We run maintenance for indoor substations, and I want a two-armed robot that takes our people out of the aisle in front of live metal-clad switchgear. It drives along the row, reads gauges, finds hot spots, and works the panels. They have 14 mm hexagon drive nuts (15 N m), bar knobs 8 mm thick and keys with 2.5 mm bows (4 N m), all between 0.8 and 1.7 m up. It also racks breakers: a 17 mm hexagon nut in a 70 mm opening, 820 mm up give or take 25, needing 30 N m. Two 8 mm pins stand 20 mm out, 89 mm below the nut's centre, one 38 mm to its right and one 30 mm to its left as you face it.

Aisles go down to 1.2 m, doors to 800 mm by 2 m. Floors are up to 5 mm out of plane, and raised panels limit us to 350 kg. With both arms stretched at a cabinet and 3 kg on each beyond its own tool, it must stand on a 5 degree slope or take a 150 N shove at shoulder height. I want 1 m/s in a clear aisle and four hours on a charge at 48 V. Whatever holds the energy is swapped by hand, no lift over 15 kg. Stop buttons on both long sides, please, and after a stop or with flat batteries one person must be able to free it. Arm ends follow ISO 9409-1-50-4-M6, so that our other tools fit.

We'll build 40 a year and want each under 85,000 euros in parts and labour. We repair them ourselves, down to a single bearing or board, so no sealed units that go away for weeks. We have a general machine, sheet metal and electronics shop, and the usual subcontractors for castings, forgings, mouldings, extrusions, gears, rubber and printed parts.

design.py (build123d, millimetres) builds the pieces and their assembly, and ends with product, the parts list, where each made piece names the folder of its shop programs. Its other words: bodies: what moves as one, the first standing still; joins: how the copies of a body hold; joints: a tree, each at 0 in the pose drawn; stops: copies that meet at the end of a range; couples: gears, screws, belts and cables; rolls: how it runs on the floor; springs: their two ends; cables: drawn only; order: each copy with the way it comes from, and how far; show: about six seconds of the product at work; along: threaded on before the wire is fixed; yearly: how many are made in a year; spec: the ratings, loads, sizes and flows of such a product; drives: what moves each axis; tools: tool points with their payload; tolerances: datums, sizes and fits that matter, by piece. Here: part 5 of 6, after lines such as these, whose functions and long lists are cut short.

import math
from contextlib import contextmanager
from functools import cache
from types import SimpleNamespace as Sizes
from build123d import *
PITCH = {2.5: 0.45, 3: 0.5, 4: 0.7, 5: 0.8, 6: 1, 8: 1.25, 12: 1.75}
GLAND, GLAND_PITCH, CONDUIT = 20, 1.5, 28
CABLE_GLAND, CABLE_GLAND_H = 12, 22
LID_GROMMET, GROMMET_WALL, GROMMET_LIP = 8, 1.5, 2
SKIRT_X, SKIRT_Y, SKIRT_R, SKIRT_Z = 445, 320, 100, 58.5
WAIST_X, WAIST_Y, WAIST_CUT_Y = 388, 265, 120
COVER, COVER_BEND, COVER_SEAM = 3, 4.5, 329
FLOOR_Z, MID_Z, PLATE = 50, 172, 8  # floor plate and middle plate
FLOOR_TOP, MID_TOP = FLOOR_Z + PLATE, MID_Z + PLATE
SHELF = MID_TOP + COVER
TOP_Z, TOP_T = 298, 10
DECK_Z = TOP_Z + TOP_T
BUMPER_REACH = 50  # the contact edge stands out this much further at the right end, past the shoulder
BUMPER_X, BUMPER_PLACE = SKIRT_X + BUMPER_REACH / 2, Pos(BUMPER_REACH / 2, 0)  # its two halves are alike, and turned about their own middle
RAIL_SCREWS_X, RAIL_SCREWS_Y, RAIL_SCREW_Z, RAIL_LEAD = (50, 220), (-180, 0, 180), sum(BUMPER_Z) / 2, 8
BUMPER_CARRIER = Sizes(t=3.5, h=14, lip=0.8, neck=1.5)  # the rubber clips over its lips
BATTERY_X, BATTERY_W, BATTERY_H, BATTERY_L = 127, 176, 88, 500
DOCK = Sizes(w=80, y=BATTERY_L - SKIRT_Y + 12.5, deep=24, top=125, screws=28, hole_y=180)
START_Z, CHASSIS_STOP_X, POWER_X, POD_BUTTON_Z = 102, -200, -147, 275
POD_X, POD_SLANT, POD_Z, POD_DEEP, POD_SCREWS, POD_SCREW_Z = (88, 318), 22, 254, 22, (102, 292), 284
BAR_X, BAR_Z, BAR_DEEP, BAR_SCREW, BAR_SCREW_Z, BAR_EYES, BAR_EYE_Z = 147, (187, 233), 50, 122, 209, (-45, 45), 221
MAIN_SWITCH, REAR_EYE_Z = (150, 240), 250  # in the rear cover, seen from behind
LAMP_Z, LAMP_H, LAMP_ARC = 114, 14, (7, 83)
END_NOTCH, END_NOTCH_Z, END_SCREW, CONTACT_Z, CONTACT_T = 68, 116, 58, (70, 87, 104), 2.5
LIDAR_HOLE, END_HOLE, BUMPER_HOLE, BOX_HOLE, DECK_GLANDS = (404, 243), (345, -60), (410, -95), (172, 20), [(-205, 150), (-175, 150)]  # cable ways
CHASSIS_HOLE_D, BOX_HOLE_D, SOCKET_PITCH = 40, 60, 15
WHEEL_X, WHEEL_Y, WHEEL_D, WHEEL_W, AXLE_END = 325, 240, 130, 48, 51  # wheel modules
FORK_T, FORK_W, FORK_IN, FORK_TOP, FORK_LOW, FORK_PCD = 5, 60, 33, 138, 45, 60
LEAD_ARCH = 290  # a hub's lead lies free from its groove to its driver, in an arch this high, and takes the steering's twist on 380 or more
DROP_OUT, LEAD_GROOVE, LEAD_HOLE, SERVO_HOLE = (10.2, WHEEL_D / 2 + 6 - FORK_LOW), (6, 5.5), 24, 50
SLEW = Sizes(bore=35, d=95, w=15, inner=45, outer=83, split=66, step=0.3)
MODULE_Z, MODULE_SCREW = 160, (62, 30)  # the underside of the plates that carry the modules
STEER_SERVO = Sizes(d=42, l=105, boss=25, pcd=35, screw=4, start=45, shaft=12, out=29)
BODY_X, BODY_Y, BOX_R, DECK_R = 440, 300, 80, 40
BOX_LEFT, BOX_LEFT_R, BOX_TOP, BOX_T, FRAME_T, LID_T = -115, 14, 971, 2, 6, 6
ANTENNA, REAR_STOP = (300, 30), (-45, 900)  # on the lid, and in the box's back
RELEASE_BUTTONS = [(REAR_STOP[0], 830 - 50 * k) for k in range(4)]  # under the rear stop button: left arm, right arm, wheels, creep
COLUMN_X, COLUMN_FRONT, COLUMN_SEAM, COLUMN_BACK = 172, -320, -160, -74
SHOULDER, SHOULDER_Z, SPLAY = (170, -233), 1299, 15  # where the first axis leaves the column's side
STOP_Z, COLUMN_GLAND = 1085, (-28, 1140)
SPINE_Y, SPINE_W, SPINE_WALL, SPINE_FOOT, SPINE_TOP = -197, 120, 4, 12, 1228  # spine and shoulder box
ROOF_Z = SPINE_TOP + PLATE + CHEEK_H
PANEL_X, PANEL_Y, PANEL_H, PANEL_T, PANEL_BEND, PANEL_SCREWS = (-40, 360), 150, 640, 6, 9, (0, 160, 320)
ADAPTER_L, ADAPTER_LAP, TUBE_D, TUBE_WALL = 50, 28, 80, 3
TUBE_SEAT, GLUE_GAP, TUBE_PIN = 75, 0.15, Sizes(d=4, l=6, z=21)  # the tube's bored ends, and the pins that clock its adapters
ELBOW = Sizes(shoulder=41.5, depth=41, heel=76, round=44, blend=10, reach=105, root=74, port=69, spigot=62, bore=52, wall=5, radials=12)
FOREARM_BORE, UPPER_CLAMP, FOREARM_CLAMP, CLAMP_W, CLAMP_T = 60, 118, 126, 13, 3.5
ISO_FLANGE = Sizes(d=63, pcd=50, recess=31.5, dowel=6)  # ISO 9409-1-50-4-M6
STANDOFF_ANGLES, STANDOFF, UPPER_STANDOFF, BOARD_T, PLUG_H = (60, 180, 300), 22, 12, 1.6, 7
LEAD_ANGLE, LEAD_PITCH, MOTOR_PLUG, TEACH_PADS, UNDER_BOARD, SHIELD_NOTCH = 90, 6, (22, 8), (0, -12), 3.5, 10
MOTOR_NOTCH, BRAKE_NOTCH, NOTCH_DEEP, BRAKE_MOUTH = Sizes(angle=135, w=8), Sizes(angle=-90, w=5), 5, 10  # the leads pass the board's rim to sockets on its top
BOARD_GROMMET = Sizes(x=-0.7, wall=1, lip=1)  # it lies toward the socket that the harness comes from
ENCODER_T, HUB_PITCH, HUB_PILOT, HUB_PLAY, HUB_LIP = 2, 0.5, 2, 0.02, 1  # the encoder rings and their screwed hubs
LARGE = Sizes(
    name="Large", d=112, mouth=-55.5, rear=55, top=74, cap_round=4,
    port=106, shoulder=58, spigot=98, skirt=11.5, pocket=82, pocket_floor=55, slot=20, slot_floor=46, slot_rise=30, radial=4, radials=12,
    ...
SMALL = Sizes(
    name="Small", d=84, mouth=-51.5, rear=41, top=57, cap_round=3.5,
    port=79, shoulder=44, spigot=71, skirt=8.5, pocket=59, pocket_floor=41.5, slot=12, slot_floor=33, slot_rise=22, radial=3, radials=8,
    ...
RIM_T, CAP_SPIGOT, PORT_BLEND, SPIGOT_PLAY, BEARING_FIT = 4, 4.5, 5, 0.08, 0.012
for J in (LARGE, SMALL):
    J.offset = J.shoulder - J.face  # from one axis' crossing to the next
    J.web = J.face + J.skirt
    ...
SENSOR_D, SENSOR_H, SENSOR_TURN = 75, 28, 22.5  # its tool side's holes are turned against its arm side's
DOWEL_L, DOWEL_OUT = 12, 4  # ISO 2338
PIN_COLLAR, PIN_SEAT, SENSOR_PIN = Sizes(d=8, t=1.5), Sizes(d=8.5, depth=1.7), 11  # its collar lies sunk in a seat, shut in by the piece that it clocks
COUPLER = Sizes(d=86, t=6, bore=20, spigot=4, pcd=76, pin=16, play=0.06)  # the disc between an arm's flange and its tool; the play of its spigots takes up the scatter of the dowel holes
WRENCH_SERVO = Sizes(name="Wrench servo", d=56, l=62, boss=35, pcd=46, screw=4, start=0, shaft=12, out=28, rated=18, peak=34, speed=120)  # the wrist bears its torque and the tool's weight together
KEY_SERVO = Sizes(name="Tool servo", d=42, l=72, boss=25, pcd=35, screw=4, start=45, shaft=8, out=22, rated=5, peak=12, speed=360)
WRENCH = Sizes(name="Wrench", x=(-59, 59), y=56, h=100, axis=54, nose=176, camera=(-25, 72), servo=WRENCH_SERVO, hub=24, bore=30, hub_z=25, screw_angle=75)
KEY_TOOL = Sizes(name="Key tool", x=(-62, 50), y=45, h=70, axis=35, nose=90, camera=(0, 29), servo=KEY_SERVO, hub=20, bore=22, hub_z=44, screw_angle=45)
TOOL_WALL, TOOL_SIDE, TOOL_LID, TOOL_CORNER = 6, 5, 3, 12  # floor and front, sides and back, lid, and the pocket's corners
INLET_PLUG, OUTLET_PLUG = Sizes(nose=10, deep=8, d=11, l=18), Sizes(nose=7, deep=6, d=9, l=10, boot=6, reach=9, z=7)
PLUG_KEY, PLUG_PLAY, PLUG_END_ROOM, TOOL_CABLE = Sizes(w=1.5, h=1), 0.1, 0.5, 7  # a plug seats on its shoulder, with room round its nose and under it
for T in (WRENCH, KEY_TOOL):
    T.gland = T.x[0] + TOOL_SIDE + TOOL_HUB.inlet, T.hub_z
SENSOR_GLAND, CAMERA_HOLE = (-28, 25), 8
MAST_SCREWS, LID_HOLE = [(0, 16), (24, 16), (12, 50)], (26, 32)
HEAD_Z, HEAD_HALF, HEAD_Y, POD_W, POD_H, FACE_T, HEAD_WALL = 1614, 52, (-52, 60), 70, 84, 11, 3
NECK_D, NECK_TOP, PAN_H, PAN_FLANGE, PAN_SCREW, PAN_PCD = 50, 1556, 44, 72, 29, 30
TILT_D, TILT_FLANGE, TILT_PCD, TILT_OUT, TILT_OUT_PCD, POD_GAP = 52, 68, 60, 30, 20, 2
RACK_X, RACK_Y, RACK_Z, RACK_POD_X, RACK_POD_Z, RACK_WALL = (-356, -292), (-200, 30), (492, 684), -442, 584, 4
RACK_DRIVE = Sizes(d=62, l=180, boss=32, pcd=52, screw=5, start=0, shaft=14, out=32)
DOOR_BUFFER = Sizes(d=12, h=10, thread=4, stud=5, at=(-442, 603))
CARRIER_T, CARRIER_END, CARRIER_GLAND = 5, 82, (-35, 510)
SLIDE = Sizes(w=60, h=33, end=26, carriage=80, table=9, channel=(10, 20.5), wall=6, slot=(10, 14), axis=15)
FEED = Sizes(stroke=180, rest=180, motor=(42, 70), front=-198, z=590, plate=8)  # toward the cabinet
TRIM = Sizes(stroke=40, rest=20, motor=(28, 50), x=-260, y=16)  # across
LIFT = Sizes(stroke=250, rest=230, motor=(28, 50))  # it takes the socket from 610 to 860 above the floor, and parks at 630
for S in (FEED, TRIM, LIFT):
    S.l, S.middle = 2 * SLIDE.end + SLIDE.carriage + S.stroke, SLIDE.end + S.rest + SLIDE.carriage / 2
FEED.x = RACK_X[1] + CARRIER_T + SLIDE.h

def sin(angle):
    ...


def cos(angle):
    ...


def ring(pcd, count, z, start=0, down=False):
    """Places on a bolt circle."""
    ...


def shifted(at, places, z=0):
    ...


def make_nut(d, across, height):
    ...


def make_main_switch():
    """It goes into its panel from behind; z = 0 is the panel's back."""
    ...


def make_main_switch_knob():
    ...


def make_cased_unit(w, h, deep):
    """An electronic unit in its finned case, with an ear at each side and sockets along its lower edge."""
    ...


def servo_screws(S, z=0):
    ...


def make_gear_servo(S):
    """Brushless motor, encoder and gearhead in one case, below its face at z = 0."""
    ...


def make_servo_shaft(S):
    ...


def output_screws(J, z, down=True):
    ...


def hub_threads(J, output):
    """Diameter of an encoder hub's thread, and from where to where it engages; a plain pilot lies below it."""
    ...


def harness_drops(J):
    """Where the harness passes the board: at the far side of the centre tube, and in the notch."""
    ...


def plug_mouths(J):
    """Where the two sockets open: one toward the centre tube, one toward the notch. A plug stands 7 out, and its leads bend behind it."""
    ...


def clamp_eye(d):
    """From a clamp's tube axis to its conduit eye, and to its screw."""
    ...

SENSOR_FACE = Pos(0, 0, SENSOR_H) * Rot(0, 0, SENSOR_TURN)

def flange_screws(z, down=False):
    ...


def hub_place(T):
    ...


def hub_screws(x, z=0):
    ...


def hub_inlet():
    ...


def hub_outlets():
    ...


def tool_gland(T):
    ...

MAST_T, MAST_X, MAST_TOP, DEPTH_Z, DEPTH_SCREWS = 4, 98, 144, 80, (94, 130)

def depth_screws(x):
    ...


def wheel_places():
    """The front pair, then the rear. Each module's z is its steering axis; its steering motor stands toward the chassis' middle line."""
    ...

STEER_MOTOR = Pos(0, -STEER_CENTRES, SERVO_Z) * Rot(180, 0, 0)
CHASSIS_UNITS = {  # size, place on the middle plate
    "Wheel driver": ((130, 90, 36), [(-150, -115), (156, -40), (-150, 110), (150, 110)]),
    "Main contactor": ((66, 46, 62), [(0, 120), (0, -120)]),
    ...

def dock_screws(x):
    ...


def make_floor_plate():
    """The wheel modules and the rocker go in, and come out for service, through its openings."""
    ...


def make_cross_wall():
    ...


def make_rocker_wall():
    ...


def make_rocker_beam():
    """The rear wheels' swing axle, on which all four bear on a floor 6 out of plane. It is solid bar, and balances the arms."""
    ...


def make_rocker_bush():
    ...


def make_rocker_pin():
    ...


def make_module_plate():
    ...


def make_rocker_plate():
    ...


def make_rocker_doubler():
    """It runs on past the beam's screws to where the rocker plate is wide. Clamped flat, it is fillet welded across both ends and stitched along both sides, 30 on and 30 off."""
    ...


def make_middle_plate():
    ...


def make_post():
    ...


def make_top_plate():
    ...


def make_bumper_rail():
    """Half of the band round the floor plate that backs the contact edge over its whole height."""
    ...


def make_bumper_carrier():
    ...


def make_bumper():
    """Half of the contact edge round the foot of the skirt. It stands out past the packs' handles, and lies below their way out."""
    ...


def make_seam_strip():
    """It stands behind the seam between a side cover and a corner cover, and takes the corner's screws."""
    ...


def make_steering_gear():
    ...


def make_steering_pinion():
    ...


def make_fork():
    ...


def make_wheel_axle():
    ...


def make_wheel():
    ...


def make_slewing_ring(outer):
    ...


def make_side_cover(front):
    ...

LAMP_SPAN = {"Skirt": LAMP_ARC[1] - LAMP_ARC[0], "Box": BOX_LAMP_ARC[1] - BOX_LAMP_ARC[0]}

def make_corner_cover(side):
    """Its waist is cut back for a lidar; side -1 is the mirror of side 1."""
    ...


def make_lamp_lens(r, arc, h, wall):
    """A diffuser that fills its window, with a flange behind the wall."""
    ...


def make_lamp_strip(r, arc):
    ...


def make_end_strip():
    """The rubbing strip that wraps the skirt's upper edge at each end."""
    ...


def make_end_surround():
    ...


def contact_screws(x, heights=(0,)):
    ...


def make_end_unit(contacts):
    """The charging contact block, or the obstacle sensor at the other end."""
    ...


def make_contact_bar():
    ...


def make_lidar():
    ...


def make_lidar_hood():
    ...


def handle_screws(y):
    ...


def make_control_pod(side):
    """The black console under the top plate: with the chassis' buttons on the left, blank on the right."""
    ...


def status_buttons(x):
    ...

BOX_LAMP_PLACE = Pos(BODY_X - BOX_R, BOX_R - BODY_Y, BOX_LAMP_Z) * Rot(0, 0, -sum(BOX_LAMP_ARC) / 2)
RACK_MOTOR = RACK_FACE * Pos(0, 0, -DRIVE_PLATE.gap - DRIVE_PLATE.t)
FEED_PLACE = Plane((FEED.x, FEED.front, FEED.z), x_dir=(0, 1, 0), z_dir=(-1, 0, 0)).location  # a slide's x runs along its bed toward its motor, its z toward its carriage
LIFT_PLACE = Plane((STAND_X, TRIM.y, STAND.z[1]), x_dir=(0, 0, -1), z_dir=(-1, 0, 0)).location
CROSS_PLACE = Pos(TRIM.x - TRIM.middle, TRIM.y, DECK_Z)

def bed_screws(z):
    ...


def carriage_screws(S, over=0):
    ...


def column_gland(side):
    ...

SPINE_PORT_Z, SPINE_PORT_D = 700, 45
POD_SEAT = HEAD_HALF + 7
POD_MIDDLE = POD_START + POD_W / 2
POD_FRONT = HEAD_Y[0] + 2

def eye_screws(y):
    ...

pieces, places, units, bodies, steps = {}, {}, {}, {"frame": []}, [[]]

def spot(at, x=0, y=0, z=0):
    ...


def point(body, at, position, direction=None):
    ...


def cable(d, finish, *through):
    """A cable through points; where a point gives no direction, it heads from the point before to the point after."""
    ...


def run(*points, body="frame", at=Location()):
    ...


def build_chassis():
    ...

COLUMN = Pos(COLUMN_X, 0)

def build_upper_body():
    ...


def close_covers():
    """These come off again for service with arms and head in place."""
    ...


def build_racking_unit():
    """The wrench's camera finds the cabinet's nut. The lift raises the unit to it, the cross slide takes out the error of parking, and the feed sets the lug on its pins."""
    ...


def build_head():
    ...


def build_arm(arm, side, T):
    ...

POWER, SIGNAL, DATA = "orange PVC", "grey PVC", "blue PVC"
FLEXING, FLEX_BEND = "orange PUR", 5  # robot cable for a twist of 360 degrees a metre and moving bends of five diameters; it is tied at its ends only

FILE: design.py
CONDUIT_LOOPS = {  # how the slack hangs at shoulder, elbow and wrist: link, x, y, z
    "left": ([(0, -100, -295, 1105), (0, -185, -315, 1045), (0, -245, -295, 1005), (0, -243, -232, 1035), (0, -205, -182, 1125), (1, -135, -150, 1270), (2, -105, -160, 1380)],
             [(2, -453, -188, 1461), (2, -534, -131, 1431), (2, -571, -84, 1349), (3, -540, -97, 1254), (3, -488, -180, 1225), (3, -459, -278, 1246)],
             [(3, -370, -455, 1220), (3, -340, -505, 1160), (3, -298, -545, 1182), (4, -285, -597, 1255), (5, -317, -645, 1305), (6, -360, -680, 1312), (6, -394, -713, 1272), (6, -390, -728, 1215),
              (6, -342, -725, 1187), (6, -275, -710, 1220), (6, -243, -696, 1295)]),
    "right": ([(0, 425, -268, 1128), (0, 472, -225, 1095), (0, 496, -160, 1045), (0, 485, -100, 1005), (0, 430, -60, 998), (0, 345, -38, 1040), (0, 265, -35, 1115), (0, 240, -35, 1240),
               (1, 290, -36, 1370), (2, 372, -90, 1412)],
              [(2, 453, 158, 1192), (2, 482, 190, 1110), (3, 540, 178, 1072), (3, 610, 140, 1090), (3, 635, 95, 1138)],
              [(3, 595, -75, 1255), (3, 555, -113, 1309), (4, 530, -165, 1345), (5, 512, -248, 1380), (5, 533, -314, 1395), (6, 589, -335, 1406), (6, 663, -298, 1403), (6, 725, -226, 1420), (6, 748, -158, 1455)]),
}


def laid(d, *corners, body="frame", at=Location(), bend=3.5):
    """Straight runs from corner to corner, joined by bends whose radius is so many diameters."""
    corners = [Vector(p) for p in corners]
    legs = [b - a for a, b in zip(corners, corners[1:])]
    turns = [0, *(math.tan(math.radians(a.get_angle(b)) / 2) for a, b in zip(legs, legs[1:])), 0]
    through = [(corners[0], legs[0])]
    for k in range(1, len(legs)):
        if turns[k] > 0.005:
            reach = turns[k] * min(bend * d, *(0.99 * legs[n].length / (turns[n] + turns[n + 1]) for n in (k - 1, k)))
            through += [(corners[k] + legs[n].normalized() * reach * side, legs[n]) for n, side in ((k - 1, -1), (k, 1))]
    return [point(body, at, tuple(p), tuple(leg.normalized())) for p, leg in [*through, (corners[-1], legs[-1])]]


def wire(d, finish, start, end=(), **on):
    """A cable whose two halves are each given from their own end."""
    cable(d, finish, *laid(d, *start, *list(end)[::-1], **on))


def socket(unit, k, lane):
    """From a unit's socket out to a lane: a height in the chassis, a depth in the box."""
    at, (w, h, deep) = units[unit]
    x = (k - (w // SOCKET_PITCH - 1) / 2) * SOCKET_PITCH
    plug, corner = spot(at, x, 4 - h / 2, deep / 2), spot(at, x, -28 - h / 2, deep / 2)
    return [plug, corner, (*corner[:2], lane) if at.position.Z < DECK_Z else (corner[0], lane, corner[2])]


def wire_chassis():
    io = "Chassis controller-1"

    def rise(end, k, z, lane):
        """Up through the middle plate's hole at one end of the chassis."""
        x, y = end * END_HOLE[0] + 11 * cos(60 * k), END_HOLE[1] + 11 * sin(60 * k)
        return [(x, y, z), (x, y, lane)]

    packs, (sx, sz), sy = "Pack combiner-1", MAIN_SWITCH, WAIST_Y - COVER - 45
    for k, x in ((2, -BATTERY_X), (7, BATTERY_X)):
        wire(10, POWER, [(x, DOCK.y - 4, DOCK.top), (x, DOCK.y - 4, 270)], socket(packs, k, 270))
        wire(4, SIGNAL, [(x + 10, DOCK.y - 6, DOCK.top), (x + 10, DOCK.y - 6, 250)], socket(packs, k - 1, 250))
    wire(8, POWER, [(SKIRT_X - 18, 0, 95), (390, 0, 95), *rise(1, 3, 95, 274), (230, 110, 274)], socket(packs, 5, 274))
    wire(4, SIGNAL, socket(packs, 0, 286), socket(io, 7, 286))
    wire(10, POWER, [(11 - sx, sy, sz), (11 - sx, 130, sz)], socket(packs, 4, 275))
    wire(10, POWER, [(-11 - sx, sy, sz), (-11 - sx, 90, sz)], socket("Main fuse-1", 0, 280))
    wire(10, POWER, socket("Main fuse-1", 4, 276), socket("Main contactor-1", 3, 276))
    wire(10, POWER, socket("Main contactor-1", 0, 280), socket("Main contactor-2", 0, 280))
    wire(10, POWER, socket("Main contactor-2", 3, 276), socket("Distributor-1", 6, 276))
    wire(5, POWER, socket("Distributor-1", 10, 250), socket("Brake resistor-1", 0, 250))
    for n, at in enumerate(wheel_places(), 1):
        driver, (x, y, _) = f"Wheel driver-{n}", at.position
        near, side = (7, 6, 5, 0, 1, 2) if x > 0 else (0, 1, 2, 7, 6, 5), math.copysign(1, x)
        out, groove, base, servo = AXLE_END + 15.5, FORK_TOP + LEAD_GROOVE[1] / 2, "frame" if y < 0 else "rocker", spot(at * STEER_MOTOR, 0, 0, 12 - STEER_SERVO.l)
        lead = [(0, AXLE_END, WHEEL_D / 2), (0, out, WHEEL_D / 2), (0, out, groove), (0, 0, groove), (0, 0, MODULE_Z)]  # out of the axle's end, with the fork between it and the tyre all the way
        bow = [(x + 35, y + 90, LEAD_ARCH)] * (n == 1)  # this driver stands nearest to its wheel, so its lead swings inward
        cable(5, FLEXING, *laid(5, *lead, body=f"fork {n}", at=at, bend=3.05), *laid(5, (x, y, MID_TOP + 30), (x, y, LEAD_ARCH), *bow, *socket(driver, near[0], LEAD_ARCH)[::-1], bend=FLEX_BEND))
        cable(5, POWER, *run((x - side * STEER_SERVO.d / 2, *servo[1:], -side, 0, 0), body=base), *laid(5, (x - side * 45, *servo[1:]), (x - side * 65, *servo[1:]), *socket(driver, near[1], servo[2])[::-1]))
        wire(6, POWER, socket(driver, near[3], 250 + n), socket("Distributor-1", (0, 9, 1, 8)[n - 1], 250 + n))
        wire(4, SIGNAL, socket(driver, near[4], 284), socket(io, 7, 284))
    for end in (1, -1):
        for k, side in enumerate((-1, 1)):
            r = SKIRT_R - COVER - 5.1
            strip = lambda r: (end * (SKIRT_X - SKIRT_R + r * cos(35)), side * (SKIRT_Y - SKIRT_R + r * sin(35)), LAMP_Z)
            wire(4, SIGNAL, [strip(r), strip(r - 11), (end * 420, side * 215, 124), (end * 420, side * 120, 124), *rise(end, k, 124, 246)], socket(io, 3 * k, 246))
        x, y = end * LIDAR_HOLE[0], end * LIDAR_HOLE[1]
        for finish, dx, z, k, n, lane in ((DATA, 2.5, 134, 2, 2, 256), (SIGNAL, -2.5, 129, 4 if end > 0 else 3, 1, 264)):  # a scanner's data, and its two safe outputs
            wire(4, finish, [(x + end * dx, y, SHELF), (x + end * dx, y, z + 16), (end * 412, end * 180, z), (end * 400, end * 90, z), *rise(end, k, z, lane)], socket(io, n, lane))
        for finish, dx, z, a, n, lane in ((DATA, 2.5, 134, -30, 2, 256), (SIGNAL, -2.5, 129, -90, 1, 264)):  # the same from the mirrored corner, up the hole's near edge
            up = end * (END_HOLE[0] + 15 * cos(a)), end * (END_HOLE[1] + 15 * sin(a))
            wire(4, finish, [(x + end * dx, -y, SHELF), (x + end * dx, -y, z + 16), (end * 412, -end * 180, z), (end * 400, -end * 90, z), (*up, z), (*up, lane)], socket(io, n, lane))
        x, y = end * BUMPER_HOLE[0], end * BUMPER_HOLE[1]
        wire(4, SIGNAL, [(BUMPER_REACH / 2 + end * (BUMPER_X + BUMPER_CARRIER.t), y, RAIL_SCREW_Z), (x, y, RAIL_SCREW_Z), (x, y, 104), *rise(end, 5, 104, 260)], socket(io, 3, 260))
    wire(4, SIGNAL, [(18 - SKIRT_X, 0, 90), (-390, 0, 90), *rise(-1, 4, 90, 244)], socket(io, 3, 244))
    wire(4, SIGNAL, [(10, 23 - SKIRT_Y, START_Z), (24, 23 - SKIRT_Y, START_Z), (24, DOCK.hole_y - 10, 154), (BATTERY_X, DOCK.hole_y - 10, 154), (BATTERY_X, DOCK.hole_y - 10, 280)], socket(io, 4, 280))
    for x, length in ((CHASSIS_STOP_X, 42), (POWER_X, 30)):
        wire(4, SIGNAL, [(x, length - WAIST_Y - POD_DEEP, POD_BUTTON_Z), (x, -210, POD_BUTTON_Z)], socket(io, 4, POD_BUTTON_Z))
    for x in BAR_EYES:
        back = 10.5 - WAIST_Y - BAR_DEEP
        wire(2.5, SIGNAL, [(x, back, BAR_EYE_Z), (x, back + 12, BAR_EYE_Z), (x / 15, -WAIST_Y - 14, BAR_EYE_Z), (x / 15, -215, BAR_EYE_Z), (x / 15, -215, 288)], socket(io, 5, 288))
        wire(2.5, SIGNAL, [(x, WAIST_Y - COVER - 8, REAR_EYE_Z), (x, 244, REAR_EYE_Z), (x / 2, 200, 288)], socket(io, 5, 288))
    risers = ((6, POWER, "Main fuse-1", 2, "Converter-1", 0), (8, POWER, "Distributor-1", 3, "Arm controller-1", 9), (8, POWER, "Distributor-1", 7, "Arm controller-2", 0),
              (4, SIGNAL, "Main contactor-1", 2, "Safety controller-1", 5), (4, SIGNAL, "Main contactor-2", 2, "Safety controller-1", 5), (6, SIGNAL, io, 6, "Safety controller-1", 4),
              (5, DATA, io, 6, "Ethernet switch-1", 0), (4, SIGNAL, None, 0, "Converter-1", 5))
    power_button = [(POWER_X + 5, 30 - WAIST_Y - POD_DEEP, POD_BUTTON_Z), (POWER_X + 5, -190, POD_BUTTON_Z)]
    for k, (d, finish, low, m, high, n) in enumerate(risers):
        x, y, top, lane = BOX_HOLE[0] + 19 * cos(45 * k + 90), BOX_HOLE[1] + 19 * sin(45 * k + 90), socket(high, n, 0)[:2], 256 + 3 * k
        wire(d, finish, [*(socket(low, m, lane) if low else power_button), (x, y, lane), (x, y, top[1][2])], top)


def wire_racking_unit():
    """48 V and CAN go from slide to slide, each time in a loop that takes up the stroke."""
    d, stand, lift, moving = TRIM.motor[0], "racking stand", "racking plate", "racking carriage"
    for gland, (along, size, finish, unit, k, lane) in zip(DECK_GLANDS, ((8, 4, SIGNAL, "Chassis controller-1", 5, 266), (20, 5, POWER, "Distributor-1", 2, 258))):
        x, y, z = spot(CROSS_PLACE, TRIM.l + along, d / 2, SLIDE.axis)
        wire(size, finish, [(x, y, z), (x, y + 30, z), (gland[0], gland[1] - 40, 352), (*gland, 352), (*gland, lane)], socket(unit, k, lane))
    (x, y, z), (lx, _, lz) = spot(CROSS_PLACE, TRIM.l + 14, -d / 2, SLIDE.axis), spot(LIFT_PLACE, LIFT.l + 30, 0, SLIDE.axis)
    cable(5, POWER, *laid(5, (x, y, z), (x, y - 75, z), (x, y - 75, 385)), *laid(5, (lx, y - 45, lz - 35), (lx, y - 45, lz), (lx, y, lz), body=stand))
    fx, fy, fz = spot(FEED_PLACE, FEED.l + FEED.motor[1], 0, SLIDE.axis)
    cable(5, POWER, *laid(5, (lx, y + d, lz), (lx, y + d + 30, lz), (lx, y + d + 30, lz + 130), (lx, y + d + 80, lz + 130), (lx, y + d + 80, lz + 100), body=stand),
          *run((lx, y + d + 80, lz + 10, 0, 0, -1), body=stand), *run(((lx + fx) / 2, fy - 18, lz - 50, 0, 1, 0), body=lift), *laid(5, (fx, fy + 40, lz + 10), (fx, fy + 40, fz), (fx, fy, fz), body=lift))
    side, gap, (y, z), bed = spot(RACK_MOTOR, RACK_DRIVE.d / 2 - 2.5, 0, 20 - RACK_DRIVE.l), FEED.x - SLIDE.axis, CARRIER_GLAND, FEED.z - SLIDE.w / 2
    high, low = bed - 16, RACK_Z[0] + 1
    cable(5, FLEXING, *laid(5, side, (-338, *side[1:]), (-338, y, z), (gap, y, z), (gap, y + 30, z), body=moving),
          *laid(5, (gap, 40, low), (gap, 90, low), (gap, 90, high), (gap, -60, high), (gap, -60, bed), body=lift, bend=FLEX_BEND))


def up_spine(k, top):
    """In at the spine's port and up its inside, each cable in a lane of its own."""
    r = 12 * (k < 6)
    x, z, y = COLUMN_X + r * cos(60 * k), SPINE_PORT_Z + r * sin(60 * k), SPINE_Y - r * sin(60 * k)
    return [(x, SPINE_Y + 110, z), (x, y, z), (x, y, top)]


def wire_box():
    links = [(8, POWER, "Converter-1", 2, "Fuse block-1", 6), (6, POWER, "Fuse block-1", 0, "Computer-1", 0), (6, POWER, "Fuse block-1", 1, "Safety controller-1", 0),
             (4, POWER, "Fuse block-1", 3, "Ethernet switch-1", 1), (4, POWER, "Fuse block-1", 4, "Radio-1", 3),
             (5, DATA, "Ethernet switch-1", 1, "Computer-1", 8), (5, DATA, "Ethernet switch-1", 2, "Arm controller-1", 7),
             (5, DATA, "Ethernet switch-1", 3, "Arm controller-2", 7), (5, DATA, "Ethernet switch-1", 0, "Radio-1", 0), (4, SIGNAL, "Safety controller-1", 1, "Arm controller-1", 0),
             (4, SIGNAL, "Safety controller-1", 2, "Arm controller-2", 1)]
    for k, (d, finish, a, m, b, n) in enumerate(links):
        wire(d, finish, socket(a, m, -12 - 5.5 * k), socket(b, n, -12 - 5.5 * k))
    wire(5, "black PE", [(*ANTENNA, BOX_TOP + LID_T - 14)], socket("Radio-1", 2, ANTENNA[1]))
    wire(5, SIGNAL, [(REAR_STOP[0], BODY_Y - 42, REAR_STOP[1]), (REAR_STOP[0], BODY_Y - 70, REAR_STOP[1]), (PANEL_X[0] - 20, PANEL_Y, 800), (PANEL_X[0] - 20, 44, 700)], socket("Safety controller-1", 3, 44))
    for k, at in enumerate(status_buttons(BODY_X + 2)):
        wire(4, SIGNAL, [spot(at, 0, 0, -30), spot(at, 0, 0, -55), (at.position.X - 55, 60, at.position.Z), (380, 60, 540)], socket("Computer-1", 12 + k, 60))
    r = BOX_R - BOX_T - 5.1
    wire(4, SIGNAL, [spot(BOX_LAMP_PLACE, r), spot(BOX_LAMP_PLACE, r - 25), (390, -20, 560)], socket("Computer-1", 11, -20))
    wire(5, SIGNAL, [*socket("Safety controller-1", 3, 50), *up_spine(1, STOP_Z)], [(COLUMN_X, COLUMN_FRONT + 40, STOP_Z), (COLUMN_X, COLUMN_FRONT + 65, STOP_Z)])
    head = COLUMN * Pos(0, SPINE_Y, HEAD_Z)
    cable(6, DATA, *laid(6, *socket("Computer-1", 9, 55), *up_spine(4, 1270), (COLUMN_X, SPINE_Y, 1330), (COLUMN_X, SPINE_Y, ROOF_Z)), *run((0, 0, -TILT_D / 2, 0, 0, 1), body="neck", at=head))
    wire(4, SIGNAL, [*socket("Safety controller-1", 6, 62), *up_spine(2, 1290), (COLUMN_X - 11, SPINE_Y, 1340), (COLUMN_X - 11, SPINE_Y, ROOF_Z + PLATE)])
    wire(3, DATA, [*socket("Computer-1", 10, 48), *up_spine(6, 1280), (COLUMN_X, SPINE_Y - 11, 1340), (COLUMN_X, SPINE_Y - 11, ROOF_Z + PLATE)])
    cable(3, SIGNAL, *laid(3, *socket("Safety controller-1", 6, 68), *up_spine(5, 1270), (COLUMN_X + 5.5, SPINE_Y, 1330), (COLUMN_X + 5.5, SPINE_Y, ROOF_Z)),
          *run((5.5, 0, -TILT_D / 2, 0, 0, 1), body="neck", at=head))
    for turn in (0, 180):  # a loop lets each camera come out with its face far enough to be unplugged
        x, back = POD_MIDDLE + 4, POD_FRONT - FACE_T + 41
        wire(4, DATA, [(POD_SEAT, 0, 0), (POD_SEAT + 17, 0, 0), (POD_SEAT + 17, 46, 0), (x + 14, 46, 0), (x + 14, back + 32, 0), (x, back + 14, 0), (x, back, 0)], body="camera pods", at=head * Rot(0, turn, 0))


def wire_release():
    """The release unit's four buttons, its charging lead, and its outputs to both arms, the safety controller and the four wheels in a chain."""
    unit, edge = "Release unit-1", PANEL_X[0] - 40
    for k, (x, z) in enumerate(RELEASE_BUTTONS):
        wire(4, SIGNAL, [(x, BODY_Y - 30, z), (x, BODY_Y - 55, z), (edge, PANEL_Y + 40, z), (edge, 12 - 5 * k, z)], socket(unit, k, 12 - 5 * k))
    for finish, k, other, n, lane in ((POWER, 4, "Fuse block-1", 5, 74), (POWER, 5, "Arm controller-1", 8, 74), (SIGNAL, 6, "Safety controller-1", 2, 26), (POWER, 9, "Arm controller-2", 3, 74)):
        wire(4, finish, socket(unit, k, lane), socket(other, n, lane))
    wire(4, POWER, [*socket(unit, 7, BOX_HOLE[1]), (*BOX_HOLE, 780), (*BOX_HOLE, 281)], socket("Wheel driver-2", 5, 281))
    for a, m, b, n, round_posts in ((2, 2, 1, 5, [(115, -90, 292), (60, -90, 292)]), (1, 2, 3, 2, []), (3, 5, 4, 2, [])):
        wire(4, POWER, socket(f"Wheel driver-{a}", m, 292) + round_posts, socket(f"Wheel driver-{b}", n, 292))


def axial(J):
    """From the plug beside the board's hole down the centre tube."""
    top = J.board_z + BOARD_T + PLUG_H
    return [(plug_mouths(J)[0], 0, top), (harness_drops(J)[0], 0, top), (0, 0, J.web)]


def sideways(J):
    """From the board's other plug through the notches of board and end shield, and out of the port."""
    top, notch, slot = J.board_z + BOARD_T + PLUG_H, harness_drops(J)[1], J.slot_floor + J.harness / 2 + 0.2
    return [(plug_mouths(J)[1], 0, top), (notch, 0, top), (notch, 0, J.board_z - 12), (slot, 0, J.ledge + 2), (slot, 0, 0), (J.shoulder + J.skirt, 0, 0)]


def in_notch(J, angle, z):
    return spot(Rot(0, 0, angle), (J.board - NOTCH_DEEP) / 2, 0, z)


def motor_lead(J):
    """Through the end shield's slot, round the brake, up the board's notch, and in a loop to the socket on top."""
    low, high, lead = J.ledge + RIM_T + 10, J.board_z + BOARD_T + PLUG_H, Rot(0, 0, LEAD_ANGLE)
    return [spot(lead, J.lead_r - 2.2, 0, J.stack[1] + J.winding), spot(lead, J.lead_r, 0, low), in_notch(J, MOTOR_NOTCH.angle, low), in_notch(J, MOTOR_NOTCH.angle, high),
            spot(lead, J.lead_r - 13, 0, high), spot(lead, J.lead_r - 2, 0, high - 3)]


def brake_lead(J):
    """Out of the brake's side, with slack along it, and up the board's notch to the socket on top."""
    low, high, start = J.brake_z + J.brake_t - 3, J.board_z + BOARD_T + 3, BRAKE_NOTCH.angle - 25
    return [spot(Rot(0, 0, start), J.brake / 2, 0, low), in_notch(J, start, low), in_notch(J, BRAKE_NOTCH.angle, low), in_notch(J, BRAKE_NOTCH.angle, high),
            spot(Rot(0, 0, BRAKE_NOTCH.angle), J.board / 2 - BRAKE_MOUTH, 0, high)]

def wire_arm(arm, side, T, link, foot, housings, elbow, flange, clamps):
    L, S, controller = LARGE, SMALL, f"Arm controller-{1 if side < 0 else 2}"
    case = dict(zip(range(1, 7), (link[k] for k in (1, 2, 2, 3, 4, 5))))
    inside = lambda k, corners: laid((L if k <= 3 else S).harness, *corners, body=case[k], at=housings[k - 1], bend=3.05)
    chain = [(L, laid(L.harness, *socket(controller, 4, 50), *up_spine(3 if side < 0 else 0, SHOULDER_Z), spot(foot, 0, 0, -25), spot(foot, 0, 0, 20)) + inside(1, axial(L)[::-1])),
             (L, inside(1, sideways(L)) + inside(2, axial(L)[::-1])[1:]), (L, inside(2, sideways(L)) + inside(3, sideways(L)[::-1])),
             (S, inside(3, axial(L)) + laid(S.harness, (0, 0, 30), (0, 0, 0), (ELBOW.reach, 0, 0), body=link[3], at=elbow) + inside(4, sideways(S)[::-1])),
             (S, inside(4, axial(S)) + inside(5, sideways(S)[::-1])[1:]), (S, inside(5, axial(S)) + inside(6, sideways(S)[::-1])[1:])]
    # The harness is loose 1.4 mm leads without a jacket, which wind round each other as a joint turns; a bundle is drawn as one cable
    for J, through in chain:  # the leads come crimped, are threaded one by one, and click into their plugs before a cap goes on; the order leaves cables out
        cable(J.harness, "white PTFE", *through)
    wire(1.5, SIGNAL, [(0, 0, S.top - 0.8), (0, 0, S.cap_inside - 2), (*TEACH_PADS, S.cap_inside - 6), (*TEACH_PADS, S.board_z + BOARD_T)], body=link[5], at=housings[5])

    gland, end = COLUMN * column_gland(side), flange * tool_gland(T)
    x, y, z = spot(gland, 0, 0, -60)
    wire(TOOL_CABLE, SIGNAL, [*socket(controller, 2 if side < 0 else 5, 40), (x, -90, 740), (x, y, 780), (x, y, z), spot(gland, 0, 0, 10)])
    shoulder, bend, wrist = ([[link[k], p] for k, *p in loop] for loop in CONDUIT_LOOPS[arm])
    eye = lambda k, d, body: run((clamp_eye(d)[0], 0, -CLAMP_W, 0, 0, 1), (clamp_eye(d)[0], 0, CLAMP_W, 0, 0, 1), body=body, at=clamps[k])
    cable(CONDUIT, "black PA6", *run((0, 0, 10, 0, 0, 1), (0, 0, 30, 0, 0, 1), at=gland), *shoulder, *eye(0, TUBE_D, link[2]), *eye(1, TUBE_D, link[2]), *bend, *eye(2, ELBOW.port, link[3]), *wrist,
          *run((0, 0, 30, 0, 0, -1), (0, 0, 10, 0, 0, -1), body=link[6], at=end))

    wire_tool(T, body=link[6], at=flange)


def wire_tool(T, **on):
    """The tool cable runs straight from its gland into the hub. The other leads have slack to be plugged from above, with the lid off."""
    (gx, gz), (cx, cz), back = T.gland, T.camera, T.x[1] - TOOL_WALL - T.servo.l
    wire(TOOL_CABLE, SIGNAL, [(gx, T.y + 10, gz), spot(hub_place(T) * hub_inlet(), 0, 0, INLET_PLUG.l)], **on)
    first, second, third = ([spot(hub_place(T) * at, OUTLET_PLUG.reach + x, 0, OUTLET_PLUG.z) for x in (0, 14)] for at in hub_outlets())
    if T is WRENCH:
        (x, z), (_, y, low), loop = SENSOR_GLAND, second[0], T.h - 15
        wire(3, DATA, [(cx, -T.y, cz), (cx, 16 - T.y, cz), (*first[1][:2], cz)], first, **on)
        wire(4, POWER, [second[0], (back - 19, y, low), (back - 7, y, T.axis), (back, y, T.axis)], **on)
        wire(4, "white PVC", [(-SENSOR_D / 2 * cos(35), -SENSOR_D / 2 * sin(35), -20), (-72, -50, -22), (-66, -T.y - 40, z), (x, -T.y - 40, z), (x, 22 - T.y, z), (back - 5, 22 - T.y, loop),
                              (back - 5, third[1][1], loop)], third, **on)
    else:
        (x, y), high, side = LID_HOLE, first[0][2], T.y - 10
        wire(3, DATA, [(cx, -T.y, cz), (cx, 14 - T.y, cz), (cx, 14 - T.y, high)], first, **on)
        wire(3, DATA, [(MAST_X - MAST_T / 2 - 25, y, DEPTH_Z + 20), (x, y, DEPTH_Z + 20), (x, y, high - 4), (x - 18, y - 12, high)], second, **on)
        wire(4, POWER, [*third, (back + 14, side, high), (back + 14, side, T.axis - 3), (back + 14, T.servo.d / 2, T.axis - 3)], **on)


# ---------------------------------------------------------------- what each piece is
def made(material, finish, *names):
    for name in names:
        pieces[name] = {"folder": name.lower().replace(" ", "_"), "material": material, "finish": finish}


def bought(name, title, material=None, finish=None, grams=None, threads=()):
    words = {"material": material, "finish": finish, "grams": grams, "threads": list(threads)}
    pieces[name] = {"bought": title, **{key: value for key, value in words.items() if value}}


def threads(at, d, depth, male=False, pitch=None):
    return [{"male": male, "d": d, "pitch": pitch or PITCH[d], "from": spot(place), "to": spot(place, 0, 0, -depth)} for place in at]


WHITE, BLACK, RED, SILVER, GREY = "#e9edf1 paint", "#17191d paint", "#b3262d paint", "#c9cdd2 paint", "#4a4f57 paint"
ALU, SHEET_ALU, STEEL = "aluminium 6061-T6", "aluminium 5052-H32", "mild steel S235"

made(STEEL, GREY, "Floor plate", "Cross wall", "Rocker wall", "Middle plate", "Bumper rail", "Seam strip", "Rocker beam", "Post", "Spine foot", "Spine tube", "Fascia stay", "Shoulder floor", "Shoulder cheek", "Shoulder roof")
made(STEEL, "zinc steel", "Wheel fork", "Module plate", "Rocker plate", "Rocker doubler")
made(STEEL, BLACK, "Racking stand", "Stand foot")
made("steel C45", "blackened steel", "Steering gear", "Steering pinion")
made("alloy steel 42CrMo4", "blackened steel", "Key tool socket", "Socket driver")
made("spring steel", "oiled spring steel", "Socket spring")
made("steel C45", "steel", "Large motor shaft", "Small motor shaft", "Rocker pin")
made("stainless steel 420", "stainless steel", "Wrench spindle", "Key tool spindle", "Wrench socket", "Racking socket")
made("stainless steel 304", "stainless steel", "Large centre tube", "Small centre tube")
made(SHEET_ALU, WHITE, "Front side cover", "Rear side cover", "Box shell", "Box pillar", "Service cover", "Service rail", "Lower box frame", "Upper box frame", "Column fascia")
made(SHEET_ALU, BLACK, "Left box lid", "Right box lid", "Battery front", "Racking carrier", "Drive plate")
made(SHEET_ALU, "aluminium", "Equipment panel")
made(SHEET_ALU, "#9aa1ab paint", "Camera mast")
made(ALU, BLACK, "Top plate", "Feed plate", "Wrench body", "Key tool body", "Wrench lid", "Key tool lid", "Wrench nose", "Key tool nose", "Key tool bell", "Reaction lug")
made(ALU, "aluminium", "Large output flange", "Small output flange", "Tool flange", "Tool coupler", "Large end shield", "Small end shield", "Large cap", "Small cap",
     "Wrist end cap", "Arm foot", "Tube adapter", "Upper arm tube", "Forearm tube", "Neck", "Large motor encoder hub", "Small motor encoder hub", "Large output encoder hub", "Small output encoder hub",
     "Lug spacer")
made("aluminium A356", RED, "Large joint housing", "Small joint housing")
made("aluminium A356", SILVER, "Elbow")
made("acetal (POM)", "black plastic", "Battery guide", "Battery keeper")
made("FR4", "green", "Large driver board", "Small driver board")
made("PA12", WHITE, "Lidar corner cover", "Mirrored corner cover", "Sensor bar", "Front deck half", "Rear deck half", "Racking case", "Head housing", "Camera pod")
made("PA12", BLACK, "Button pod", "Blank pod", "Head brow", "Pod face", "Upper arm clamp", "Forearm clamp", "Steering guard", "End strip")
made("PA12", "#6f8496 paint", "Wrench guard")
made("PETG", "#ff6a55 plastic", "Skirt lamp lens", "Box lamp lens")
made("ABS", WHITE, "Column front cover", "Column rear cover")
made("acrylic", "#23262d plastic", "Column stripe", "Grille panel", "Status window", "End surround")

# A joint's rating is the lower of its reducer's limit and its motor's torque through 100 to 1 at 65 %: 140 and 156 N m in the large one, 31 and 32 N m in the small one.
for J, size, motor, brake, bearing, grams in ((LARGE, 25, "85 x 23, bore 51, 2.4 N m, delta wound, 48 V 18 A, 3000 rpm", "2.4 N m", 6805, (1320, 410, 115, 460, 190, 290, 35, 12.7, 7.5)),
                                              (SMALL, 17, "60 x 10, bore 33, 0.5 N m, 48 V 5.5 A, 4000 rpm", "0.5 N m", 6803, (455, 190, 65, 140, 55, 100, 13, 8.4, 5.5))):
    n, gear = J.name, f"strain wave reducer, compact high-torque hollow unit {size} with crossed roller bearing and seals, 100 to 1, average load {J.rated} N m, peak {J.peak} N m"
    bought(f"{n} reducer housing", gear, "alloy steel", "grey steel", grams[0])
    bought(f"{n} reducer output", gear, "bearing steel", "bright steel", grams[1], threads(output_screws(J, J.output), J.screw, 8))
    bought(f"{n} reducer input", gear, "alloy steel", "bright steel", grams[2], threads(ring(J.input_pcd, 3, J.input), J.input_screw[0], J.input - J.body_end - 0.1))
    bought(f"{n} stator", f"frameless torque motor {motor}", "laminated silicon steel and copper", "copper", grams[3])
    bought(f"{n} rotor", f"frameless torque motor {motor}", "steel ring with neodymium magnets", "nickel", grams[4])
    bought(f"{n} brake", f"thin hollow spring-applied brake {brake}, 24 V 6 W", "steel", "zinc steel", grams[5])
    bought(f"{n} brake disc", f"thin hollow spring-applied brake {brake}, 24 V 6 W", "steel hub with linings", "blackened steel", grams[6])
    bought(f"{n} bearing inner ring", f"BEARING {bearing}")
    bought(f"{n} bearing outer ring", f"BEARING {bearing}")
    for kind, (d, bore), on, weight in (("motor", J.motor_ring, "motor shaft", grams[7]), ("output", J.output_ring, "centre tube", grams[8])):
        bought(f"{n} {kind} encoder ring", f"magnetic encoder ring {d} x {bore} x {ENCODER_T}, axial, two tracks", "steel with bonded ferrite", "black", weight)
        thread, low, high = hub_threads(J, kind == "output")
        for name, male in ((f"{n} {on}", True), (f"{n} {kind} encoder hub", False)):
            pieces[name]["threads"] = threads([Pos(0, 0, high)], thread, high - low, male, HUB_PITCH)
    bought(f"{n} board grommet", f"thin-wall silicone grommet, hole {J.board_hole}, bore {J.board_hole - 2 * BOARD_GROMMET.wall}, {BOARD_T} mm panel", "silicone", "black rubber", 0.3)
    pieces[f"{n} board grommet"]["flexible"] = True
    bought(f"{n} output seal", f"ORING {J.flange - 3:g}x2")
    bought(f"{n} cap seal", f"ORING {J.d - 6.5:g}x1.5")
for side in ("inner", "outer"):
    bought(f"Large tube bearing {side} ring", "BEARING 6802")
    bought(f"Small tube bearing {side} ring", "thin-section ball bearing 6700-ZZ, 10 x 15 x 4", "bearing steel", "bright steel", 0.9)
bought("Board standoff", f"male-female hexagon standoff M3 x {STANDOFF} + 8, brass", "brass", "brass", 5, threads([Pos()], 3, 8, True) + threads([Pos(0, 0, STANDOFF)], 3, 7.5))
bought("Cap standoff", f"male-female hexagon standoff M3 x {UPPER_STANDOFF} + 6, brass", "brass", "brass", 3, threads([Pos()], 3, 6, True) + threads([Pos(0, 0, UPPER_STANDOFF)], 3, 7.5))
bought("Cover standoff", "male-female hexagon standoff M4 x 60 + 8, steel", "steel", "zinc steel", 20, threads([Pos()], 4, 8, True) + threads([Pos(0, 0, 60)], 4, 10))
bought("Teach button", "flat push button 36 mm, self-adhesive, 1 NO, 24 V", "PC", "#23302f plastic", 4)
bought("Force sensor", "six-axis force and torque sensor 75 x 28, 500 N, 50 N m, 24 V, Ethernet, ISO 9409-1-50-4-M6", "aluminium", "aluminium", 280, threads(shifted(SENSOR_FACE, flange_screws(0)), 6, 12))
for name, S, title, grams in (("Tool servo", KEY_SERVO, "brushless planetary gear servo 42 x 72 with Ethernet driver and encoder, keyed shaft 8, 24 V 50 W, 60 rpm, 5 N m", (420, 15)),
                              ("Wrench servo", WRENCH_SERVO, "strain wave gear servo 56 x 62 with Ethernet driver and encoder, keyed shaft 12, 24 V 60 W, 20 rpm, 18 N m, peak 34 N m", (590, 36)),
                              ("Steering servo", STEER_SERVO, "brushless planetary gear servo 42 x 105 with multi-turn absolute encoder, keyed shaft 12, radial load 900 N, 48 V 80 W, 100 rpm, 5 N m", (760, 38))):
    bought(name, title, "steel and aluminium", "black", grams[0], threads(servo_screws(S), S.screw, 10))
    bought(f"{name} shaft", title, "steel C45", "steel", grams[1])
POTTED_HUB = "potted four-port Ethernet and power hub 38 x 27 x 16 with a 24 V 10 A inlet, three fused outlets, and keyed push-pull plugs for all four"
bought("Tool hub", POTTED_HUB, "aluminium", GREY, 32, threads(hub_screws(0), 3, 7))
bought("Hub inlet plug", POTTED_HUB, "PA6 and brass", "black plastic", 6)
bought("Hub outlet plug", POTTED_HUB, "PA6 and brass", "black plastic", 2.5)
bought("Spring pin", "slotted spring pin ISO 8752 5 x 24, heavy duty, 17.54 kN", "spring steel", "oiled spring steel", 2.2)
bought("Clinch nut", "CLINCH M4")
bought("Dowel pin", f"ISO2338 {ISO_FLANGE.dowel}x{DOWEL_L}")
for name, length, grams in (("Sensor pin", SENSOR_PIN, 2.4), ("Coupler pin", COUPLER.pin, 3.4)):
    bought(name, f"diamond locating pin {ISO_FLANGE.dowel} x {length} with collar, press-fit shank m6, head e8, hardened and ground", "tool steel", "ground steel", grams)
bought("Tube pin", f"ISO2338 {TUBE_PIN.d}x{TUBE_PIN.l}")
for name, hole, panel, grams in (("Grommet", LID_GROMMET, TOOL_LID, 0.5), ("Chassis grommet", CHASSIS_HOLE_D, PLATE, 4), ("Box grommet", BOX_HOLE_D, TOP_T, 7), ("Spine grommet", SPINE_PORT_D, SPINE_WALL, 3)):
    bought(name, f"rubber grommet, hole {hole}, bore {hole - 2 * GROMMET_WALL:g}, {panel} mm panel", "rubber", "black rubber", grams)
    pieces[name]["flexible"] = True
bought("Nose bush", "sintered bronze bush 14 x 18 x 12", "sintered bronze", "bronze", 8)
bought("Wrist camera", "2D wrist camera with lens, 24 V 3 W, Ethernet", "aluminium", RED, 110)
bought("Wrist camera lens", "2D wrist camera with lens, 24 V 3 W, Ethernet", "aluminium and glass", "black", 35)
bought("Depth camera", "stereo depth camera 64 x 42 x 25, 24 V 4 W, Ethernet", "aluminium", WHITE, 85, threads(depth_screws(MAST_X - MAST_T / 2), 3, 6))
bought("Conduit gland", "straight conduit fitting 28, M20 x 1.5", "PA6", "black plastic", 18, threads([Pos()], GLAND, 11, True, GLAND_PITCH))
bought("Gland nut", "lock nut M20 x 1.5", "PA6", "black plastic", 3, threads([Pos(0, 0, 5)], GLAND, 5, pitch=GLAND_PITCH))
bought("Button nut", "panel nut M22 x 1.5", "PA6", "grey plastic", 4, threads([Pos(0, 0, 5)], 22, 5, pitch=1.5))
for name, title, finish in (("Stop button", "emergency stop button 22 mm, 40 mm head, 2 NC, 24 V 3 A", "#d2381f plastic"), ("Chassis stop button", "emergency stop button 22 mm, 36 mm head, 2 NC, 24 V 3 A", "#d2381f plastic"),
                            ("Power button", "lit latching push button 22 mm, blue, 2 NO, 24 V", "#1f55b0 plastic"), ("Start button", "push button 22 mm, black, 24 V", "black plastic"),
                            ("Run button", "lit push button 22 mm, green, 24 V", "#1d7a45 plastic"), ("Mode button", "lit push button 22 mm, dark blue, 24 V", "#1b2470 plastic"),
                            ("Release button", "hold-to-run push button 22 mm, yellow, 2 NO, 24 V 6 A", "#e0b000 plastic")):
    bought(name, title, "PA6", finish, 45, threads([Pos()], 22, 14, True, 1.5))
SLEWING_RING = "slewing ring 35 x 95 x 15 on crossed rollers, rings offset by 0.3, static 22 kN"
bought("Slewing ring outer", SLEWING_RING, "bearing steel", "ground steel", 371)
bought("Slewing ring inner", SLEWING_RING, "bearing steel", "ground steel", 249, threads(ring(SLEW.inner, 8, SLEW.w), 4, SLEW.w - SLEW.step))
HUB_DRIVE = "geared hub motor 130 x 48 with brake and encoder, lead through the axle, polyurethane tyre, 48 V 200 W, 10 N m"
bought("Wheel drive axle", HUB_DRIVE, "steel", "steel", 1500, threads([Pos(0, 0, AXLE_END), Rot(180, 0, 0) * Pos(0, 0, AXLE_END)], 12, 13, True))
bought("Wheel", HUB_DRIVE, "aluminium with polyurethane", "#b8282c plastic", 1100)
bought("Axle nut", "ISO4032 M12")
bought("Rocker bush", "flanged sintered bush 20 x 26 x 20, flange 32 x 3", "sintered bronze", "bronze", 34)
ISOLATOR = "battery isolator switch with a push-on splined knob, panel hole 22, 60 V 100 A"
bought("Main switch", ISOLATOR, "PA6 and copper", "black plastic", 130, threads([Pos(0, 0, 12)], 22, 12, True, 1.5))
bought("Main switch knob", ISOLATOR, "PA6", "#d2381f plastic", 12)
bought("Antenna", "puck antenna 54 x 16, 2.4 and 5 GHz, stud M20 x 1.5, with coaxial lead", "ASA and brass", "black plastic", 60, threads([Pos()], GLAND, 14, True, GLAND_PITCH))
bought("Battery", "lithium iron phosphate battery pack 48 V 20 Ah with protection board, thermistor and a finger recess, 60 A", "cells in a steel case", BLACK, 11000, threads(handle_screws(-SKIRT_Y), 5, 12))
bought("Battery dock", "blind-mate battery plug with floating contacts, 60 V 60 A", "PA6-GF30 and silvered copper", "black plastic", 190, threads(shifted(Pos(0, 0, PLATE), dock_screws(0)), 5, 12))
bought("Handle mount", "recessed drawer handle 160 with two mounts", "zinc", "chrome", 48)
bought("Handle grip", "recessed drawer handle 160 with two mounts", "zinc", BLACK, 40)
EDGE = "safety contact edge 15 x 22 that clips on its aluminium carrier, 1500 long, 24 V"
bought("Bumper", EDGE, "EPDM rubber", "black rubber", 395)
bought("Bumper carrier", EDGE, "aluminium", "aluminium", 186)
CHARGING = "charging contact block, three poles, with a relay that keeps them dead until it is docked, 60 V 20 A"
bought("Charging block", CHARGING, "PA6 with brass inserts", "black plastic", 220, threads(contact_screws(SKIRT_X + 1, CONTACT_Z), 3, 7))
bought("Charging bar", CHARGING, "brass", "nickel", 28)
bought("Obstacle sensor", "ultrasonic obstacle sensor, three heads, 24 V", "ABS", "black plastic", 180)
SCANNER = "2D safety lidar 270 degrees, lead through a hollow base, protective field 3 m with two safe outputs, measuring data 25 m, 24 V 4 W"
bought("Lidar", SCANNER, "aluminium and PC", "#1f5f94 plastic", 200)
bought("Lidar hood", SCANNER, "PC", "black plastic", 50)
bought("Range sensor", "time-of-flight range sensor 24 x 12, 5 V", "PC", "black plastic", 5)
bought("Skirt lamp strip", "flexible LED strip, red, 24 V 1 W, 120 long", "polyimide", "red light", 5)
bought("Box lamp strip", "flexible LED strip, red, 24 V 0.5 W, 50 long", "polyimide", "red light", 2)
for name, title, grams in (("Wheel driver", "two-axis servo driver for a wheel and its steering, 48 V 15 A, brake output, 24 V release input, safe torque off and safely limited speed", 450), ("Main contactor", "DC contactor 80 V 100 A with precharge and a mirror contact, coil 24 V", 420),
                           ("Main fuse", "fuse block, 58 V, with an 80 A fuse for the drives and a 15 A fuse for the converter", 120), ("Brake resistor", "braking resistor with chopper, 5 ohm 200 W", 260),
                           ("Distributor", "fused distribution block, 10 ways, 58 V 100 A", 380), ("Chassis controller", "chassis controller with safe inputs, lamp and sensor outputs, CAN and Ethernet, 24 V", 420),
                           ("Arm controller", "arm controller 48 V 25 A, limited to 40 A for a second, fused tool output 24 V 10 A, 24 V release input, CAN and Ethernet", 1100), ("Computer", "fanless industrial computer, 24 V 90 W", 3000),
                           ("Ethernet switch", "Ethernet switch, 8 ports, 24 V", 350), ("Safety controller", "two-channel safety controller with speed monitoring and switched outputs, 24 V", 400),
                           ("Pack combiner", "battery combiner 60 V 120 A: for each of two packs a 60 A fuse, precharge and switched ideal diode; 25 A charging fuse; CAN", 380),
                           ("Fuse block", "fuse block 32 V, with fuses of 7.5, 7.5, 2, 2 and 2 A", 110),
                           ("Release unit", "buffered brake release supply 24 V 4 A with four switched outputs, lithium iron phosphate cells 1.5 Ah, charger, protection board and thermistor", 750),
                           ("Converter", "DC converter 48 V to 24 V 20 A and 12 V 5 A, with an enable input", 900), ("Radio", "wireless router, 12 V", 250)):
    bought(name, title, "aluminium", GREY, grams)
RACKING = "brushless planetary gear servo 62 x 180 with driver and slip clutch, keyed shaft 14, 48 V 250 W, 40 rpm, 47 N m"
bought("Racking drive", RACKING, "steel and aluminium", "black", 2900, threads(servo_screws(RACK_DRIVE), RACK_DRIVE.screw, 10))
bought("Racking drive shaft", RACKING, "steel C45", "steel", 55)
FEEDING = "covered ball screw slide 60 x 33 x 312, stroke 180, lead 5, with servo, driver and home switch, 48 V 50 W, 3000 rpm, 150 N"
TRIMMING = "covered ball screw slide 60 x 33 x 172, stroke 40, lead 2, with servo, brake, driver and home switch, 48 V 30 W, 3000 rpm, 250 N"
LIFTING = "covered ball screw slide 60 x 33 x 382, stroke 250, lead 2, with servo, brake, driver and home switch, 48 V 30 W, 3000 rpm, 250 N"
bought("Racking slide", FEEDING, "steel", "blackened steel", 2300, threads(bed_screws(0), 5, 9))
bought("Racking slide carriage", FEEDING, "steel", "blackened steel", 520, threads(carriage_screws(FEED), 5, SLIDE.table))
bought("Trim slide", TRIMMING, "steel", "blackened steel", 1300)
bought("Trim slide carriage", TRIMMING, "steel", "blackened steel", 520, threads(carriage_screws(TRIM), 5, SLIDE.table))
bought("Lift slide", LIFTING, "steel", "blackened steel", 2600)
bought("Lift slide carriage", LIFTING, "steel", "blackened steel", 520, threads(carriage_screws(LIFT), 5, SLIDE.table))
bought("Lug nut", "CLINCH M5")
bought("Driver pin", "slotted spring pin ISO 8752 8 x 40, heavy duty, 42.76 kN", "spring steel", "oiled spring steel", 9)
bought("Door buffer", "rubber buffer 12 x 10 with a stud M4 x 5", "rubber on steel", "black rubber", 3, threads([Pos()], DOOR_BUFFER.thread, DOOR_BUFFER.stud, True))
pieces["Cable gland"] = {"bought": f"GLAND M{CABLE_GLAND}"}
PAN, TILT = "hollow-shaft servo actuator 62 x 44, 24 V, 2 N m", "through-shaft servo actuator 52 x 104 with slip ring, 24 V, 2 N m"
bought("Pan actuator", PAN, "aluminium and steel", "black", 330)
bought("Pan actuator output", PAN, "steel", "steel", 90, threads(ring(PAN_PCD, 4, PAN_H), 3, 8))
bought("Tilt actuator", TILT, "aluminium and steel", "black", 330)
bought("Tilt actuator output", TILT, "aluminium", "aluminium", 120, threads(ring(TILT_OUT_PCD, 2, POD_SEAT, 90) + ring(TILT_OUT_PCD, 2, -POD_SEAT, 90, down=True), 3, 8))
for name, title in (("Zoom camera", "zoom camera module with two lamps, 12 V 4 W"), ("Thermal camera", "thermal camera module 640 x 512 with two lamps, 12 V 2 W")):
    bought(name, title, "aluminium and glass", "black", 150, threads(eye_screws(POD_FRONT - FACE_T + 3), 3, 7))

build_chassis()
build_racking_unit()
build_upper_body()
build_head()
wire_chassis()
wire_racking_unit()
wire_box()
wire_release()
build_arm("left", -1, WRENCH)
build_arm("right", 1, KEY_TOOL)
close_covers()


def each(piece, shape):
    """All copies of a piece, at their places."""
    return [at * shape for at in places[piece]]


def arm_move(arm, *angles):
    return {f"{arm} J{k}": angle for k, angle in enumerate(angles, 1)}


def steered(angle):
    """Wheels toed against each other, which holds the chassis while it works."""
    return {f"steer {n}": angle * sign for n, sign in enumerate((1, -1, -1, 1), 1)}


if __name__ == "__main__":
    assembly = Compound(children=[
        *each("Floor plate", make_floor_plate()),  # Floor plate
        *each("Cross wall", make_cross_wall()),  # Cross wall
        *each("Rocker wall", make_rocker_wall()),  # Rocker wall
        *each("Middle plate", make_middle_plate()),  # Middle plate
        *each("Post", make_post()),  # Post
        *each("Top plate", make_top_plate()),  # Top plate
        *each("Bumper", make_bumper()),  # Bumper
        *each("Bumper carrier", make_bumper_carrier()),  # Bumper carrier
        *each("Bumper rail", make_bumper_rail()),  # Bumper rail
        *each("Seam strip", make_seam_strip()),  # Seam strip
        *each("Module plate", make_module_plate()),  # Module plate
        *each("Rocker beam", make_rocker_beam()),  # Rocker beam
        *each("Rocker plate", make_rocker_plate()),  # Rocker plate
        *each("Rocker doubler", make_rocker_doubler()),  # Rocker doubler
        *each("Rocker bush", make_rocker_bush()),  # Rocker bush
        *each("Rocker pin", make_rocker_pin()),  # Rocker pin
        *each("Steering servo", make_gear_servo(STEER_SERVO)),  # Steering servo
        *each("Steering servo shaft", make_servo_shaft(STEER_SERVO)),  # Steering servo shaft
        *each("Steering pinion", make_steering_pinion()),  # Steering pinion
        *each("Steering gear", make_steering_gear()),  # Steering gear
        *each("Slewing ring outer", make_slewing_ring(True)),  # Slewing ring outer
        *each("Slewing ring inner", make_slewing_ring(False)),  # Slewing ring inner
        *each("Wheel fork", make_fork()),  # Wheel fork
        *each("Wheel drive axle", make_wheel_axle()),  # Wheel drive axle
        *each("Wheel", make_wheel()),  # Wheel
        *each("Axle nut", make_nut(12, 18, 10.8)),  # Axle nut
        *each("Wheel driver", make_cased_unit(*CHASSIS_UNITS["Wheel driver"][0])),  # Wheel driver
        *each("Main contactor", make_cased_unit(*CHASSIS_UNITS["Main contactor"][0])),  # Main contactor
        *each("Main fuse", make_cased_unit(*CHASSIS_UNITS["Main fuse"][0])),  # Main fuse
        *each("Pack combiner", make_cased_unit(*CHASSIS_UNITS["Pack combiner"][0])),  # Pack combiner
        *each("Main switch", make_main_switch()),  # Main switch
        *each("Main switch knob", make_main_switch_knob()),  # Main switch knob
        *each("Distributor", make_cased_unit(*CHASSIS_UNITS["Distributor"][0])),  # Distributor
        *each("Chassis controller", make_cased_unit(*CHASSIS_UNITS["Chassis controller"][0])),  # Chassis controller
        *each("Brake resistor", make_cased_unit(*CHASSIS_UNITS["Brake resistor"][0])),  # Brake resistor
        *each("Charging block", make_end_unit(True)),  # Charging block
        *each("Charging bar", make_contact_bar()),  # Charging bar
        *each("Obstacle sensor", make_end_unit(False)),  # Obstacle sensor
        *each("Lidar corner cover", make_corner_cover(1)),  # Lidar corner cover
        *each("Mirrored corner cover", make_corner_cover(-1)),  # Mirrored corner cover
        *each("Skirt lamp lens", make_lamp_lens(SKIRT_R, LAMP_SPAN["Skirt"], LAMP_H, COVER)),  # Skirt lamp lens
        *each("Skirt lamp strip", make_lamp_strip(SKIRT_R - COVER - 2.1, LAMP_SPAN["Skirt"])),  # Skirt lamp strip
        *each("Lidar", make_lidar()),  # Lidar
        *each("Lidar hood", make_lidar_hood()),  # Lidar hood
        *each("End strip", make_end_strip()),  # End strip
        *each("End surround", make_end_surround()),  # End surround
        *each("Front side cover", make_side_cover(True)),  # Front side cover
        *each("Rear side cover", make_side_cover(False)),  # Rear side cover
        *each("Button pod", make_control_pod(-1)),  # Button pod
        *each("Blank pod", make_control_pod(1)),  # Blank pod
